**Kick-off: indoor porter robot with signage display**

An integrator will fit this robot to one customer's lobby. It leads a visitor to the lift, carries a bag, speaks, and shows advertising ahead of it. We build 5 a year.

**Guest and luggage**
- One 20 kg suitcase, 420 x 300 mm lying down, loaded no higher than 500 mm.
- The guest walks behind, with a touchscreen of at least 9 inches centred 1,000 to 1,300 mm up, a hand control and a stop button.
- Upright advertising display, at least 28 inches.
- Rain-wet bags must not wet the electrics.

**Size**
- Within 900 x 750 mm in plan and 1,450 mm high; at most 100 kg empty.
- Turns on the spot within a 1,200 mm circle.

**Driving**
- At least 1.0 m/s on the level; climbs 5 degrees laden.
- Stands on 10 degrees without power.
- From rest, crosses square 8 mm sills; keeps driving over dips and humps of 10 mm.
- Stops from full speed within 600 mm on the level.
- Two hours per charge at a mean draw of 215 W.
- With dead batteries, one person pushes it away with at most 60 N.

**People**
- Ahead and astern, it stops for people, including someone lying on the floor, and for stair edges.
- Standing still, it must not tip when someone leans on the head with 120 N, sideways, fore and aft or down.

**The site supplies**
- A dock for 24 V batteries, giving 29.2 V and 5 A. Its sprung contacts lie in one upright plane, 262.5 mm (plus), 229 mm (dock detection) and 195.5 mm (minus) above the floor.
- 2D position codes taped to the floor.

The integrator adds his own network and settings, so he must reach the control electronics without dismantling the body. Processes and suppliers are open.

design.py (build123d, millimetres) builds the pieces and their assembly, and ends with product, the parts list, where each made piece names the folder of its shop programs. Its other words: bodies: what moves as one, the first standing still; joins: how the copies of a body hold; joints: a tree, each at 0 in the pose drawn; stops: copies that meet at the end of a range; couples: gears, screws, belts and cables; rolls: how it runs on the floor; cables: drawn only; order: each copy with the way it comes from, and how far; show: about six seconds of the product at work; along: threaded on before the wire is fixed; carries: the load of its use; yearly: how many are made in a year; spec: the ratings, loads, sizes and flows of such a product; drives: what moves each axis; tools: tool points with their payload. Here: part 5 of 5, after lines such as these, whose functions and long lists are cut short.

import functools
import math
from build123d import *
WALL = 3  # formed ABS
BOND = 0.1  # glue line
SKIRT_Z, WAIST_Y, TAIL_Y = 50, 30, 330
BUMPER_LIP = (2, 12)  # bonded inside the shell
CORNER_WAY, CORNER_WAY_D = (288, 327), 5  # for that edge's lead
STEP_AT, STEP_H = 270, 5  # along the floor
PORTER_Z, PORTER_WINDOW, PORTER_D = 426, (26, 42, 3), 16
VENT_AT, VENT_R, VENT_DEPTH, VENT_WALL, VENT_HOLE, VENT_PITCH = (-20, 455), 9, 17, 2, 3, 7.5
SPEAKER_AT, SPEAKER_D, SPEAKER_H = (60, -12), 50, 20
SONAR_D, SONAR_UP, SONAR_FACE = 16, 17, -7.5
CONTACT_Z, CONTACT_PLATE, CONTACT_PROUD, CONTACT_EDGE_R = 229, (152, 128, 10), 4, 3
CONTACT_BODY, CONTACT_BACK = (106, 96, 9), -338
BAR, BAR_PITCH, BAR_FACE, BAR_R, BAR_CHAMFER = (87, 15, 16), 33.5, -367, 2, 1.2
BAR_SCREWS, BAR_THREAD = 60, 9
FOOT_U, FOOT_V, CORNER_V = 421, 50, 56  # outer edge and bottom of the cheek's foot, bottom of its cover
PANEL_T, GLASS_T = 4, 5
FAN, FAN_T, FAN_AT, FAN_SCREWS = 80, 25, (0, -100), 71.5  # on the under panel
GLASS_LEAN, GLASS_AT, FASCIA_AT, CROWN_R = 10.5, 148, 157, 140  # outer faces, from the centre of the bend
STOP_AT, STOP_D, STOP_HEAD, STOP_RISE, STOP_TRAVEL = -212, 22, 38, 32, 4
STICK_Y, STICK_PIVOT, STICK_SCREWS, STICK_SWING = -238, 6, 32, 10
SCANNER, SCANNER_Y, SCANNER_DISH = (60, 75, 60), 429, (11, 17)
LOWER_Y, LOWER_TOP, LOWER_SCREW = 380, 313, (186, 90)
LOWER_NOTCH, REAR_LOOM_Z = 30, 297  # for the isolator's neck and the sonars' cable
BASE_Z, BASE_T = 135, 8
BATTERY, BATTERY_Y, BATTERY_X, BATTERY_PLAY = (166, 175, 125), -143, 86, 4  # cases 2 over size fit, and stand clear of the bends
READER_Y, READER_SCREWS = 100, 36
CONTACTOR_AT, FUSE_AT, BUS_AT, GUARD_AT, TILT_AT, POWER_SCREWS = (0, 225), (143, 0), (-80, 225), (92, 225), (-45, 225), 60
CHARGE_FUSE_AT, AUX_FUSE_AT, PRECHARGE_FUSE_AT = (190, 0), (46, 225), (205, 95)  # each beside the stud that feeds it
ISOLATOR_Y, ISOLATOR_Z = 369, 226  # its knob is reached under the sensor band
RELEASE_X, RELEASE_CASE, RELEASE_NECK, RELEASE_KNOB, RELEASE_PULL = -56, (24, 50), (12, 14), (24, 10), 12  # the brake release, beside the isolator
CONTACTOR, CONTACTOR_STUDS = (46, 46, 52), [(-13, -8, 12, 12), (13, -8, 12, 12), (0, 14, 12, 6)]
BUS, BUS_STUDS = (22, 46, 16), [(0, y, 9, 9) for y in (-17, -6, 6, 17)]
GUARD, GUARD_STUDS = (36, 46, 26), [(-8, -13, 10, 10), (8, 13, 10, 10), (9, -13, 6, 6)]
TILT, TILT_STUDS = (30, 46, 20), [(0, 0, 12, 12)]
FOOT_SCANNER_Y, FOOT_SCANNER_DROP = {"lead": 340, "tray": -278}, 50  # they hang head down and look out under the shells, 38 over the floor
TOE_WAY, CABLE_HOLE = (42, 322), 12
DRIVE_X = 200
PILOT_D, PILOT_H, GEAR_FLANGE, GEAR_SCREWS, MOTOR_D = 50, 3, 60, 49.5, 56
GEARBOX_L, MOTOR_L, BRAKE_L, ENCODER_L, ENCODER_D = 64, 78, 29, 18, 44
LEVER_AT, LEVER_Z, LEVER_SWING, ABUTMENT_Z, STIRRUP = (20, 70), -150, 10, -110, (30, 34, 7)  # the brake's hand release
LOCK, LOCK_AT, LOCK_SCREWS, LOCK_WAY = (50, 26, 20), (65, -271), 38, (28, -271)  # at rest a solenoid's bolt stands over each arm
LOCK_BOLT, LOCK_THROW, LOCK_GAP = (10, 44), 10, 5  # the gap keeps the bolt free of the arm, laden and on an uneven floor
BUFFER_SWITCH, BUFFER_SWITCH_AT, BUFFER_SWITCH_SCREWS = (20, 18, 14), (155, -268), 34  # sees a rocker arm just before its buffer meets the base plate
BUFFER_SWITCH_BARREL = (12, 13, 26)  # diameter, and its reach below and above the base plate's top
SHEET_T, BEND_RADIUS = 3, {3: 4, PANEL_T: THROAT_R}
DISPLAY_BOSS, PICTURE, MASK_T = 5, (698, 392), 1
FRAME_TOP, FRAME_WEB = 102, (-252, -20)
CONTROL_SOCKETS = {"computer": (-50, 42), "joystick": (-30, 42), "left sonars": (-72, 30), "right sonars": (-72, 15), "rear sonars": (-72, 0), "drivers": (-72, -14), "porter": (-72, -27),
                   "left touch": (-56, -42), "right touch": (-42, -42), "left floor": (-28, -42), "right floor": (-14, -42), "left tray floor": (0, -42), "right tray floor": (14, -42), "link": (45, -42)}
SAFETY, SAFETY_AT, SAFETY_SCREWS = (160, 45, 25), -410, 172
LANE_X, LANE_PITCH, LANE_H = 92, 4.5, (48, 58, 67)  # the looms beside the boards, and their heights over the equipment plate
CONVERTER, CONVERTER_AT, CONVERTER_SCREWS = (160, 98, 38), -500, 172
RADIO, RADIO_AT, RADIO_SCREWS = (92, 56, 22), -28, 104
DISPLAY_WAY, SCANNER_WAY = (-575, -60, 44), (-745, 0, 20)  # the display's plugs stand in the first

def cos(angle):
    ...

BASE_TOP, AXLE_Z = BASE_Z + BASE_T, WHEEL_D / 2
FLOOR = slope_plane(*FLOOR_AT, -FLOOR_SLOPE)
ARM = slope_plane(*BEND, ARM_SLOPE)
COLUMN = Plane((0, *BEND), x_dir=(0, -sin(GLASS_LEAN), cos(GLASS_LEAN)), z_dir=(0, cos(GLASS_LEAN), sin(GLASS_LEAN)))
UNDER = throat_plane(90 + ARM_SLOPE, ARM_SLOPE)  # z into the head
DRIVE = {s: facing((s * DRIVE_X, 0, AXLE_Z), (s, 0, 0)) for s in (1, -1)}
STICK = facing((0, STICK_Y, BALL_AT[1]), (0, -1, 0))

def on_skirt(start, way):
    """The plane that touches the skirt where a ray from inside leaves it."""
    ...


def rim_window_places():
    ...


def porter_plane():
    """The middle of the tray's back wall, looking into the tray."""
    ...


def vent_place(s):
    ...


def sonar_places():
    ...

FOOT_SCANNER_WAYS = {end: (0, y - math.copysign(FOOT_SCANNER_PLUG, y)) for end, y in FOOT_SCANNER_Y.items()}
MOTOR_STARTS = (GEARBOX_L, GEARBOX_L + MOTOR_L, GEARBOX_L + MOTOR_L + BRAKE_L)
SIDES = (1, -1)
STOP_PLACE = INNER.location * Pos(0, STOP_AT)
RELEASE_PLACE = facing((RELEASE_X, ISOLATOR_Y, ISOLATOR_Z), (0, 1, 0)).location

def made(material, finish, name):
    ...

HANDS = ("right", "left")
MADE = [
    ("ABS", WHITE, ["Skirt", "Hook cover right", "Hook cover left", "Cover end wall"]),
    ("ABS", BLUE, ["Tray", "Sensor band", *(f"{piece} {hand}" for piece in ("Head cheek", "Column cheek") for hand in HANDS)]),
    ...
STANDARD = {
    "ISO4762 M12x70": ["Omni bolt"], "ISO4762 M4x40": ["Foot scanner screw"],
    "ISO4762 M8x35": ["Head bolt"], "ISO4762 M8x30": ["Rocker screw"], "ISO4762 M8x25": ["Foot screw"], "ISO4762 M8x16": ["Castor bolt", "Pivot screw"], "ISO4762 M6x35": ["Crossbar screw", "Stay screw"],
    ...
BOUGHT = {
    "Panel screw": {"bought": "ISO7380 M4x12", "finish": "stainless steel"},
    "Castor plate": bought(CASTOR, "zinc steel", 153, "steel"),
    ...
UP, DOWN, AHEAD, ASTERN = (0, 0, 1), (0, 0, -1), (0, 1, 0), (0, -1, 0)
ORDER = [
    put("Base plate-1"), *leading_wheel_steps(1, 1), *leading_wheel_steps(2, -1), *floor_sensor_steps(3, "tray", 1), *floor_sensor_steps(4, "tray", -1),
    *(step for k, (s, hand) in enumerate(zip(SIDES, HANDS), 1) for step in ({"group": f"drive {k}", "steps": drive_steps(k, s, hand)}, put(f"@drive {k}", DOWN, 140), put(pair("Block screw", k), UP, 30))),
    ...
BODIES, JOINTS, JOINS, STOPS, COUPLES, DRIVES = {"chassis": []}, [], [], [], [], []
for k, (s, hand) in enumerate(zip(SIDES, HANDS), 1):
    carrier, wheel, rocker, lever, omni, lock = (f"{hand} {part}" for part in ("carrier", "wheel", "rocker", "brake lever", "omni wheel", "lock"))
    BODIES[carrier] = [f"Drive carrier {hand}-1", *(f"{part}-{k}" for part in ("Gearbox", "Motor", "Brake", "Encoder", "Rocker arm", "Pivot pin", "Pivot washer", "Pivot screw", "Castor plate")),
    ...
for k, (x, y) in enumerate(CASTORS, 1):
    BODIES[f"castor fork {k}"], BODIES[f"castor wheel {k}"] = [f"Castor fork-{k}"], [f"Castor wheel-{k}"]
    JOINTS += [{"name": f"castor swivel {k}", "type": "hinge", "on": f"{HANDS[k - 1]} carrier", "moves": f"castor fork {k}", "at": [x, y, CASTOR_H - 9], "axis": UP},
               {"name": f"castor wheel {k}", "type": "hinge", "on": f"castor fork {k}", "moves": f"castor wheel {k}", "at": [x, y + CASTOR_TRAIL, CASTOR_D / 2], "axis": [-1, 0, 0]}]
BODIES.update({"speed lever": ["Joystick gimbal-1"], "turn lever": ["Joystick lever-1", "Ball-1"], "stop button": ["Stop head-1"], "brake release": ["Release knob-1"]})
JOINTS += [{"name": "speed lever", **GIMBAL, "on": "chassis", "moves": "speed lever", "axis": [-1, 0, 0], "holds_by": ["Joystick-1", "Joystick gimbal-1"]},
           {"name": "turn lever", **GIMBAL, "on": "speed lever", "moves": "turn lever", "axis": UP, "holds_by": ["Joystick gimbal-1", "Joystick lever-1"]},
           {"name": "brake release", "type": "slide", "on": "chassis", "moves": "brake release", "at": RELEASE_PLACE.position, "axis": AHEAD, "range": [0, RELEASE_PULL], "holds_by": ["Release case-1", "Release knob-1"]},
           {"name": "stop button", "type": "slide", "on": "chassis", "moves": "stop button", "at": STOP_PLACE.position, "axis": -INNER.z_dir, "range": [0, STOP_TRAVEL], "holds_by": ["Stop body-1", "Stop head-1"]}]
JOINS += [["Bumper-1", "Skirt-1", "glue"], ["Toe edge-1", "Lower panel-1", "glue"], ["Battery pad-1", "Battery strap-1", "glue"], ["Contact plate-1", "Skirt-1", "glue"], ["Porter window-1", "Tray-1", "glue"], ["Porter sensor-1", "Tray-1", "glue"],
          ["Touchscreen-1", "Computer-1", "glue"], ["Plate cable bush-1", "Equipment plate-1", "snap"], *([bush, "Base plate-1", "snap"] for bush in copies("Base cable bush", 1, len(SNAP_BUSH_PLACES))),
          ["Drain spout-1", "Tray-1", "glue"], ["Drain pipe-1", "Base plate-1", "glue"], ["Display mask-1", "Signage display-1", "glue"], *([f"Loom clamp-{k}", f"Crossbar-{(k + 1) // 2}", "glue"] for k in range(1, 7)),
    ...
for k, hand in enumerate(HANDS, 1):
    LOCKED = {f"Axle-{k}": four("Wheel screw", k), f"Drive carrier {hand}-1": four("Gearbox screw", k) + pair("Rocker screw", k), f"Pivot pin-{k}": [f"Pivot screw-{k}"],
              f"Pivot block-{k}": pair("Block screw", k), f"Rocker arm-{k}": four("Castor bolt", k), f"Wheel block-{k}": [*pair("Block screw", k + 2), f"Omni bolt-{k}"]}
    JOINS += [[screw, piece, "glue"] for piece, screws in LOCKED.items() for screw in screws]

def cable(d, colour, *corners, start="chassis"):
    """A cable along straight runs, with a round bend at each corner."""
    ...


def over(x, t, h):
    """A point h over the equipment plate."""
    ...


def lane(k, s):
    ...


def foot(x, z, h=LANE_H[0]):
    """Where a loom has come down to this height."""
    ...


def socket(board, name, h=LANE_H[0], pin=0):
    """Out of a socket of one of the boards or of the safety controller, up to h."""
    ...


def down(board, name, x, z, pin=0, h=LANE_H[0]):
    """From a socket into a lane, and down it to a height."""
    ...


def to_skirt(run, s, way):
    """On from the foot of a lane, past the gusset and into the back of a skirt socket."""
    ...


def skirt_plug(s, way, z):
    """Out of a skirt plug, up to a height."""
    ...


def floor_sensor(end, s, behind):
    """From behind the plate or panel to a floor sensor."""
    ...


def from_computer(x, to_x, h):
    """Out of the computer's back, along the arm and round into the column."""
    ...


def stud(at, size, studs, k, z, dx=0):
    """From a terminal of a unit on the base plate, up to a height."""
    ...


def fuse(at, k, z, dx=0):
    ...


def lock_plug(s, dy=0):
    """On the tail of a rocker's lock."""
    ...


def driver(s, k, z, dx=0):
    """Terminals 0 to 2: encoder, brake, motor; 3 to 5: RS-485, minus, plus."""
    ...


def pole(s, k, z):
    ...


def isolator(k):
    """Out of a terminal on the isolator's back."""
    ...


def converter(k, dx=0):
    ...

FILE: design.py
def through_plate(way, dx, h, depth):
    return [over(way[1] + dx, way[0], level) for level in (h, -depth)]


def sonar_plug(k, side):
    return [(sonar_places()[k - 1] * Pos(side * x, SONAR_UP - 4, SONAR_FACE - 16.6)).position for x in (7, 26)]


def off(place, *points):
    return [(place * Pos(*p)).position for p in points]


LOW_LANE, HIGH_LANE = LANE_H[:2]
DISPLAY_BACK = SHEET_T + DISPLAY_BOSS
SCANNER_BACK = (SCANNER_Y - SCANNER[1] - over(0, SCANNER_WAY[0], 0).Y) / cos(GLASS_LEAN)
BUMPER_PLUG = on_skirt((0, 150, SKIRT_Z), (1, 0, 0)).origin - Vector(9, 0, 0)
TOE_BACK = LOWER_Y - PANEL_T - BUMPER_LIP[0] - BOND
CHARGE_RUN = [(262, 130), (252, -40), (212, -250), (110, -300)]  # along the inside of the skirt
CORNER_RUN = [(*CORNER_WAY, CORNER_V), (*CORNER_WAY, 123), (258, 364, 123), (160, 364, 123), (160, TOE_BACK - 8, FOOT_V + 6), (160, TOE_BACK, FOOT_V + 6)]  # ahead of a leading wheel, to the toe edge
FUSE_RUN, STOP_LOOP, FAN_LOOP = 184, -540, -210  # x of the main lead; how far the leads of the two panels run on, for slack
TAIL_RUN = 330  # height of the leads that cross the batteries

# Rails
#   24 V, 30 A: two 12 V 26 Ah batteries in series > main fuse, beside the plus pole > isolator > contactor; minus returns by the bus bar. 6 mm2.
#   24 V drives, 2 x 7.5 A at rated torque, 15 A each at peak: contactor > motor drivers. 4 mm2.
#     The power board precharges them through 47 ohm for 0.5 s before it closes; that lead, 0.5 mm2, ends in a 1 A fuse beside the right driver.
#   24 V auxiliaries, 8.3 A: contactor's input stud > 15 A fuse > battery guard, which sheds them all under 22.5 V > power board. 2.5 mm2.
#     Behind its 10 A fuse, 6.3 A: converter. Beside that, behind a 3 A fuse, 2 A: fan, regulator and safety controller, which feeds brakes, coil, rocker locks, foot scanners and tilt sensor.
#   12 V, 12 A: converter > signage display 7.5 A, computer 3.5 A, laser scanner 0.4 A.
#   5 V, 1 A: step-down regulator of the power board > link > control board > sensors and joystick. USB feeds code reader and wireless unit.
#   Charging, 29.2 V 5 A: upper bar plus, lower bar minus > power board (7.5 A fuse, relay, diode) > 7.5 A fuse > main fuse. 0.75 mm2.
#     It joins on the battery's side of the isolator: switched off on the dock, the robot charges and all its loads are dead. Pull the charge fuse to work on the power board.
#     The dock itself feeds the relay's coil, between the upper bar and the middle one, which it grounds: a flat battery charges, and the bars are dead off the dock.
#     On the dock the computer puts the signage display to sleep, which leaves 2.5 A for the batteries.
#   Each branch keeps its rail's section as far as its own fuse.
# Drives, each side: motor (three phases and Hall sensors) and encoder each have a cable to that side's driver, the brake (24 V 0.4 A) one to the safety controller;
#   RS-485 runs from the control board to the left driver and on to the right one.
# Safety controller, emergency stop: each contact of the stop button on a channel of its own, and the brake release's switch, open all its outputs: safe torque off of both drivers,
#   both brakes, precharge and contactor coil. The contactor's mirror contact, in the coil's cable, bars a restart if it has welded; the run relay must drop and close again to reset it.
# Safety controller, protective stop: it reads speed and direction from both encoders, looped through the drivers, and the slope from the tilt sensor, and picks each scanner's field by them.
#   A broken field, a pressed edge or the open run relay sets the drivers' quick stop, in the cable of safe torque off. Power stays on and the brakes stay off unless the wheels fail to slow.
#   At rest the fields shrink: the robot may creep up to 60 mm from the obstacle, turn or back away, and it goes on by itself once the way is free.
#   The scanner on the band sees legs ahead; the foot scanners see feet, and anyone on the floor, ahead and astern. Only at 0.02 m/s and 80 N does the field astern let the dock touch.
#   The floor sensors look 575 mm ahead of the leading wheels (a stop down 2 degrees takes 540) and 85 mm behind the castors. Steeper down, the speed is held to 0.9 m/s.
#   Along the flanks the edges also feel a leg; at both ends they guard only the gap under the shells. Turning is held to 0.5 rad/s.
#   The control board opens the run relay at a step's edge, when a sonar on the side it moves toward reads under 150 mm, and when a drive stalls.
# Rocker locks: the safety controller draws both bolts, and sees their switches, before it frees the drives; it lets them go once the wheels stand.
#   If a bolt doesn't report home, the robot creeps on at 0.05 m/s until both do.
#   The buffer switches, in series, join the locks' cable at the right lock's plug: an arm within 3 mm opens them and sets the drivers' quick stop.
# Without power: the knob beside the isolator pulls both brake levers by Bowden cables, and the robot is pushed away with about 51 N.
# Control board inputs: three I2C chains of sonars, two touch sensors, four floor sensors, porter sensor, the joystick's speed and turn; RS-232 to the computer.
# Skirt: its loom is tied along the shell and ends in one plug a side, reached through the tray's opening: sonars, touch sensor and speaker, on the right also bumper and charging.
# Computer: video to the signage display, USB to scanner, code reader and wireless unit, audio to both speakers.
# Water: the tray drains at its low end, by spout and pipe, to the floor; its screws are sealed.
# Cooling: the fan, on the power board's rail, draws air from the open base up the column and blows it out under the head; 165 W warm 30 m3/h by 17 K.
CABLES = [
    cable(6, "red", *pole(1, 0, 302), *pole(-1, 0, 302)[::-1]),
    cable(6, "red", *pole(1, 1, 302), *fuse(FUSE_AT, 0, 302)[::-1]),
    cable(6, "black", *pole(-1, 1, 312), (-BATTERY_X - 60, BUS_AT[1] + 6, 312), *stud(BUS_AT, BUS, BUS_STUDS, 2, 312)[::-1]),
    cable(6, "red", *fuse(FUSE_AT, 1, ISOLATOR_Z, -3), *((FUSE_RUN, y, ISOLATOR_Z) for y in (55, 165)), *isolator(1)[::-1]),
    cable(6, "red", *isolator(0), *stud(CONTACTOR_AT, CONTACTOR, CONTACTOR_STUDS, 0, 235, -3)[::-1]),
    cable(6, "red", *stud(CONTACTOR_AT, CONTACTOR, CONTACTOR_STUDS, 0, 256, 3), *fuse(AUX_FUSE_AT, 1, 256)[::-1]),
    cable(4, "red", *fuse(AUX_FUSE_AT, 0, 200), *stud(GUARD_AT, GUARD, GUARD_STUDS, 0, 200)[::-1]),
    cable(4, "red", *down("power", "battery", lane(7, 1), 268, 1), *stud(GUARD_AT, GUARD, GUARD_STUDS, 1, 268)[::-1]),
    cable(4, "black", *down("power", "battery", lane(6, 1), 280), *stud(BUS_AT, BUS, BUS_STUDS, 3, 280, -2)[::-1]),
    cable(6, "red", *fuse(FUSE_AT, 1, 200, 3), *fuse(CHARGE_FUSE_AT, 0, 200)[::-1]),
    cable(3, "red", *down("power", "battery", lane(5, 1), 274, -1, HIGH_LANE), *fuse(CHARGE_FUSE_AT, 1, 274)[::-1]),
    cable(2, "black", *stud(GUARD_AT, GUARD, GUARD_STUDS, 2, 190), *((x, 262, 190) for x in (116, -50)), *stud(BUS_AT, BUS, BUS_STUDS, 3, 190, 3)[::-1]),
    cable(5, "red", *driver(1, 5, 205, 7), *fuse(PRECHARGE_FUSE_AT, 0, 205)[::-1]),
    cable(2, "red", *down("power", "precharge", lane(4, 1), 263, h=HIGH_LANE), *fuse(PRECHARGE_FUSE_AT, 1, 263)[::-1]),
    cable(4, "grey", *socket("power", "safety"), *socket("safety", "board")[::-1]),
    cable(3, "grey", *down("safety", "coil", lane(2, 1), 245), *stud(CONTACTOR_AT, CONTACTOR, CONTACTOR_STUDS, 2, 245)[::-1]),
    cable(3, "grey", *down("safety", "torque", lane(0, 1), 297, h=HIGH_LANE), (85, 130, 297), *driver(1, 1, 297, 5)[::-1]),
    cable(3, "grey", *driver(1, 1, 200, -5), (0, 48, 200), *driver(-1, 1, 200)[::-1]),
    cable(3, "grey", *socket("safety", "scanner", HIGH_LANE), *(p + COLUMN.x_dir * 5 for p in through_plate(SCANNER_WAY, 0, HIGH_LANE, SCANNER_BACK + 1))),
    cable(3, "grey", *down("safety", "release", lane(3, 1), 196, h=HIGH_LANE), *off(RELEASE_PLACE, (0, -30, -70), (0, -30, -35), (0, -RELEASE_CASE[0] / 2, -35))),
    cable(3, "grey", *to_skirt(down("safety", "bumper", lane(1, 1), 258), 1, 3)),
    cable(3, "grey", *skirt_plug(1, 3, 205), (282, BUMPER_PLUG.Y, 205), (290, BUMPER_PLUG.Y, 125), BUMPER_PLUG),
    cable(3, "grey", *down("safety", "toe", lane(0, 1), 185), (*TOE_WAY, 185), (*TOE_WAY, FOOT_V + 6), (TOE_WAY[0], TOE_BACK, FOOT_V + 6)),
    cable(3, "grey", *down("safety", "tilt", lane(3, -1), 232, h=HIGH_LANE), *stud(TILT_AT, TILT, TILT_STUDS, 0, 232)[::-1]),
    cable(4, "grey", *down("safety", "lead scanner", lane(8, 1), 172), (0, 295, 172), *((*FOOT_SCANNER_WAYS["lead"], z) for z in (172, BASE_Z - FOOT_SCANNER_DROP))),
    cable(4, "grey", *down("safety", "tray scanner", lane(7, 1), TAIL_RUN, h=HIGH_LANE), (66, 150, TAIL_RUN), *((*FOOT_SCANNER_WAYS["tray"], z) for z in (TAIL_RUN, BASE_Z - FOOT_SCANNER_DROP))),
    cable(3, "grey", *down("safety", "locks", lane(8, 1), TAIL_RUN, h=HIGH_LANE), (72, 150, TAIL_RUN), *((*LOCK_WAY, z) for z in (TAIL_RUN, lock_plug(1).Z)), lock_plug(1)),
    cable(3, "grey", *(lock_plug(s, -7) for s in SIDES)),
    *(cable(2, "grey", *((s * BUFFER_SWITCH_AT[0], BUFFER_SWITCH_AT[1], z) for z in (BASE_TOP + BUFFER_SWITCH_BARREL[2], 205)),
            *((LOCK_WAY[0], LOCK_WAY[1] + 3 * s, z) for z in (205, lock_plug(1).Z)), lock_plug(1, 3 * s)) for s in SIDES),
    *(lead for k, colour in enumerate(("black", "yellow", "red")) for level in [288 + 4 * k] for lead in (
        cable(2, colour, *to_skirt(down("power", "charge", lane(5 - k, 1), level, 1.5 - k), 1, -1 - k)),
        cable(2, colour, *skirt_plug(1, -1 - k, level), *((*p, level) for p in CHARGE_RUN), (BAR_SCREWS / 2 + 2.5, -300 - 8 * k, level),
              *((BAR_SCREWS / 2 + 2.5, y, CONTACT_Z + (k - 1) * BAR_PITCH) for y in (-300 - 8 * k, CONTACT_BACK + 4))))),
    *(cable(2.5, "red", *(p + Vector(4 * s, 0, 0) for p in socket("safety", "stop", 52)), *(over(5 * s - 10, STOP_LOOP, h) for h in (52, 74)), over(5 * s, SAFETY_AT + 40, 72),
            *off(STOP_PLACE, (5 * s, -60, -39), (5 * s, -19, -39))) for s in SIDES),
    cable(5, "grey", *socket("power", "link", 40), *socket("control", "link", 40)[::-1]),
    cable(5, "red", *socket("power", "converter", LANE_H[2]), *converter(1)[::-1]),
    *(cable(1.4, colour, *(p + Vector(s, 0, 0) for p in socket("power", "fan", HIGH_LANE + s)), *(over(lane(3, 1), t, HIGH_LANE + s) for t in (STOP_AT, 60)),
            *off(UNDER.location, *((x, y, PANEL_T + FAN_T / 2 - s) for x, y in ((lane(3, 1), FAN_LOOP), (60, FAN_LOOP), (60, FAN_AT[1]), (FAN / 2, FAN_AT[1])))))
      for s, colour in zip(SIDES, ("black", "red"))),
    cable(5, "black", *converter(0, -4), *through_plate(DISPLAY_WAY, 6, LANE_H[2], DISPLAY_BACK)),
    cable(3, "black", *converter(0, 4), *through_plate(SCANNER_WAY, 4, LANE_H[2], SCANNER_BACK)),
    cable(5, "black", *from_computer(90, lane(7, 1), HIGH_LANE), over(lane(7, 1), CONVERTER_AT + 110, HIGH_LANE), *converter(2)[::-1]),
    cable(5, "black", *from_computer(-76, lane(0, -1), HIGH_LANE), over(lane(0, -1), DISPLAY_WAY[0] + 45, HIGH_LANE), *through_plate(DISPLAY_WAY, -6, HIGH_LANE, DISPLAY_BACK)),
    cable(4, "grey", *from_computer(-84, lane(2, -1), HIGH_LANE), over(lane(2, -1), SCANNER_WAY[0] + 40, HIGH_LANE), *through_plate(SCANNER_WAY, -4, HIGH_LANE, SCANNER_BACK)),
    cable(4, "grey", *from_computer(-91, lane(4, -1), HIGH_LANE), foot(lane(4, -1), 335, HIGH_LANE), (0, READER_Y, 335), (0, READER_Y, BASE_Z)),
    cable(4, "grey", *from_computer(8, 8, LOW_LANE), over(8, RADIO_AT, LOW_LANE), over(8, RADIO_AT, RADIO[2])),
    cable(4, "grey", *from_computer(-8, CONTROL_SOCKETS["computer"][0], LOW_LANE), *socket("control", "computer")[::-1]),
    cable(3, "grey", *off(STICK.location, (0, 0, -30), (0, 0, -46)), ARM.from_local_coords((0, FRAME_WEB[0] - 18, 47)), over(CONTROL_SOCKETS["joystick"][0], 60, LOW_LANE), *socket("control", "joystick")[::-1]),
    cable(3, "grey", *down("control", "porter", lane(4, -1), PORTER_Z + 10), (-70, 228, PORTER_Z + 10), *off(porter_plane().location, (0, 0, -WALL - 32), (0, 0, -WALL - 14))),
    cable(4, "blue", *down("control", "drivers", lane(5, -1), 255), (-100, 215, 255), (-66, 190, 255), *driver(-1, 3, 255, 5)[::-1]),
    cable(4, "blue", *driver(-1, 3, 207, -5), *driver(1, 3, 207)[::-1]),
    cable(3, "grey", *to_skirt(down("control", "left sonars", lane(8, -1), 240), -1, 2)),
    cable(3, "grey", *skirt_plug(-1, 2, 238), (-235, 222, 238), *sonar_plug(9, -1)[::-1]),
    cable(3, "grey", *to_skirt(down("control", "right sonars", lane(7, -1), 249), 1, 2)),
    cable(3, "grey", *skirt_plug(1, 2, 238), (235, 222, 238), *sonar_plug(6, 1)[::-1]),
    cable(3, "grey", *down("control", "rear sonars", lane(6, -1), REAR_LOOM_Z), (lane(6, -1), 320, REAR_LOOM_Z), (0, 335, REAR_LOOM_Z), *off(sonar_places()[10], (0, SONAR_UP - 4, SONAR_FACE - 19.6))),
    *(cable(3, "grey", *sonar_plug(a, side), *sonar_plug(b, -side)[::-1]) for side, chain in ((-1, (6, 5, 4, 3, 2)), (1, (9, 8, 7, 1))) for a, b in zip(chain, chain[1:])),
    *(cable(3, "grey", sonar_plug(11, side)[0], sonar_plug(k, -side)[0]) for side, k in ((1, 10), (-1, 12))),
]
for k, (s, hand) in enumerate(zip(SIDES, HANDS)):
    sockets = [(start + length - 9, d / 2 + 7) for start, length, d in zip(MOTOR_STARTS, (MOTOR_L, BRAKE_L, ENCODER_L), (MOTOR_D, MOTOR_D, ENCODER_D))]
    speaker, sensor = vent_place(s) * Pos(s * SPEAKER_AT[0], SPEAKER_AT[1], -VENT_DEPTH - VENT_WALL - SPEAKER_H), rim_window_places()[k] * Pos(0, 0, -WALL - 6)
    motor, brake, encoder = ([(s * (DRIVE_X - back), 0, z) for z in (AXLE_Z + up, top)] for (back, up), top in zip(sockets, (225, 318 + 6 * k, 225)))
    nipple, abutment, bend = off(DRIVE[s].location, *((*LEVER_AT, z) for z in (LEVER_Z + STIRRUP[2] / 2, ABUTMENT_Z, ABUTMENT_Z + 22)))
    level, carrier, tray_lane = 350 + 5 * k, f"{hand} carrier", lane(5 + 3 * k, -1)
    sheath = cable(5, "black", abutment, bend, bend + Vector(0, 0, 112), *off(RELEASE_PLACE, (-6 * s, 46, -190), (-6 * s, 0, -90), (-6 * s, 0, -RELEASE_CASE[1])), start=carrier)
    CABLES += [
        cable(5, "red", *stud(CONTACTOR_AT, CONTACTOR, CONTACTOR_STUDS, 1, 240, 3 * s), (s * 60, 128, 240), *driver(s, 5, 240)[::-1]),
        cable(5, "black", *stud(BUS_AT, BUS, BUS_STUDS, 1 - k, 222), (s * 66, 132, 222), *driver(s, 4, 222)[::-1]),
        cable(7, "black", *motor, *driver(s, 2, 225)[::-1], start=carrier),
        cable(5, "black", *encoder, *driver(s, 0, 225)[::-1], start=carrier),
        cable(3, "grey", *down("safety", f"{hand} encoder", lane(6 - 5 * k, s), 301, h=HIGH_LANE), (s * 40, 170, 301), *driver(s, 0, 301, 7)[::-1]),
        cable(4, "black", *brake, *down("safety", f"{hand} brake", lane(1 + k, 1), brake[1][2], h=HIGH_LANE)[::-1], start=carrier),
        sheath,
        {"d": 1.5, "finish": "steel", "through": [[f"{hand} brake lever", nipple, (s, 0, 0)], *sheath["through"], ["brake release", *off(RELEASE_PLACE, (-1.5 * s, 0, -RELEASE_PULL - 8)), AHEAD]]},
        cable(3, "black", *to_skirt([*from_computer(-98 - 6 * k, lane(6 + k, -1), HIGH_LANE), foot(lane(6 + k, -1), level, HIGH_LANE)], s, 0)),
        cable(3, "black", *skirt_plug(s, 0, level), (s * 197, speaker.position.Y, level), *off(speaker, (0, 0, -16), (0, 0, 0))),
        cable(3, "grey", *to_skirt(down("control", f"{hand} touch", lane(2 + k, -1), level + 12), s, 1)),
        cable(3, "grey", *skirt_plug(s, 1, level + 12), *off(sensor, (0, 0, -120 + 5 * k), (0, 0, 0))),
        cable(2, "grey", *((s * x, y, z) for x, y, z in CORNER_RUN)),
        cable(3, "grey", *down("control", f"{hand} floor", lane(k, -1), 272 - 6 * k), *floor_sensor("panel", s, 28)),
        cable(3, "grey", *down("control", f"{hand} tray floor", tray_lane, level - 9, h=HIGH_LANE), (s * 50, 190, level - 9), *floor_sensor("tray", s, level - 9 - BASE_Z)),
    ]

product = {
    "name": "Indoor porter robot with signage display",
    "yearly": 5,
    "pieces": {**{name: made(material, finish, name) for material, finish, names in MADE for name in names}, **{name: {"bought": size} for size, names in STANDARD.items() for name in names}, **BOUGHT},
    "bodies": BODIES,
    "joins": JOINS,
    "joints": JOINTS,
    "stops": STOPS,
    "couples": COUPLES,
    "drives": DRIVES,
    "rolls": {"along": AHEAD, "wheels": [["right wheel", "Tyre-1"], ["left wheel", "Tyre-2"], ["right omni wheel", "Omni wheel-1"], ["left omni wheel", "Omni wheel-2"],
                                         *([f"castor wheel {k}", f"Castor wheel-{k}"] for k in (1, 2))]},
    "tools": [{"on": "Tray-1", "at": FLOOR.from_local_coords((0, STEP_AT - 30)), "payload_kg": 20}],
    "carries": [{"on": ["Tray-1"], "newtons": 200}],
    "cables": CABLES,
    "order": ORDER,
    "show": [
        {"move": {"speed lever": STICK_SWING, **{f"{hand} lock": LOCK_THROW for hand in HANDS}, **{f"castor swivel {k}": 180 for k in (1, 2)}}, "seconds": 0.7},
        {"move": {"roll": 700}, "seconds": 2},
        {"move": {"speed lever": 0, "turn lever": STICK_SWING, **{f"castor swivel {k}": 90 for k in (1, 2)}}, "seconds": 0.4},
        {"move": {"speed lever": -STICK_SWING, "turn lever": 0, **{f"castor swivel {k}": 0 for k in (1, 2)}}, "seconds": 0.4},
        {"move": {"roll": 0}, "seconds": 2.4},
        {"move": {"speed lever": 0, "stop button": STOP_TRAVEL, **{f"{hand} lock": 0 for hand in HANDS}}, "seconds": 0.6},
    ],
    "spec": {"grams": 91000, "volts": 24, "watts": 215, "run_hours": 2},
}
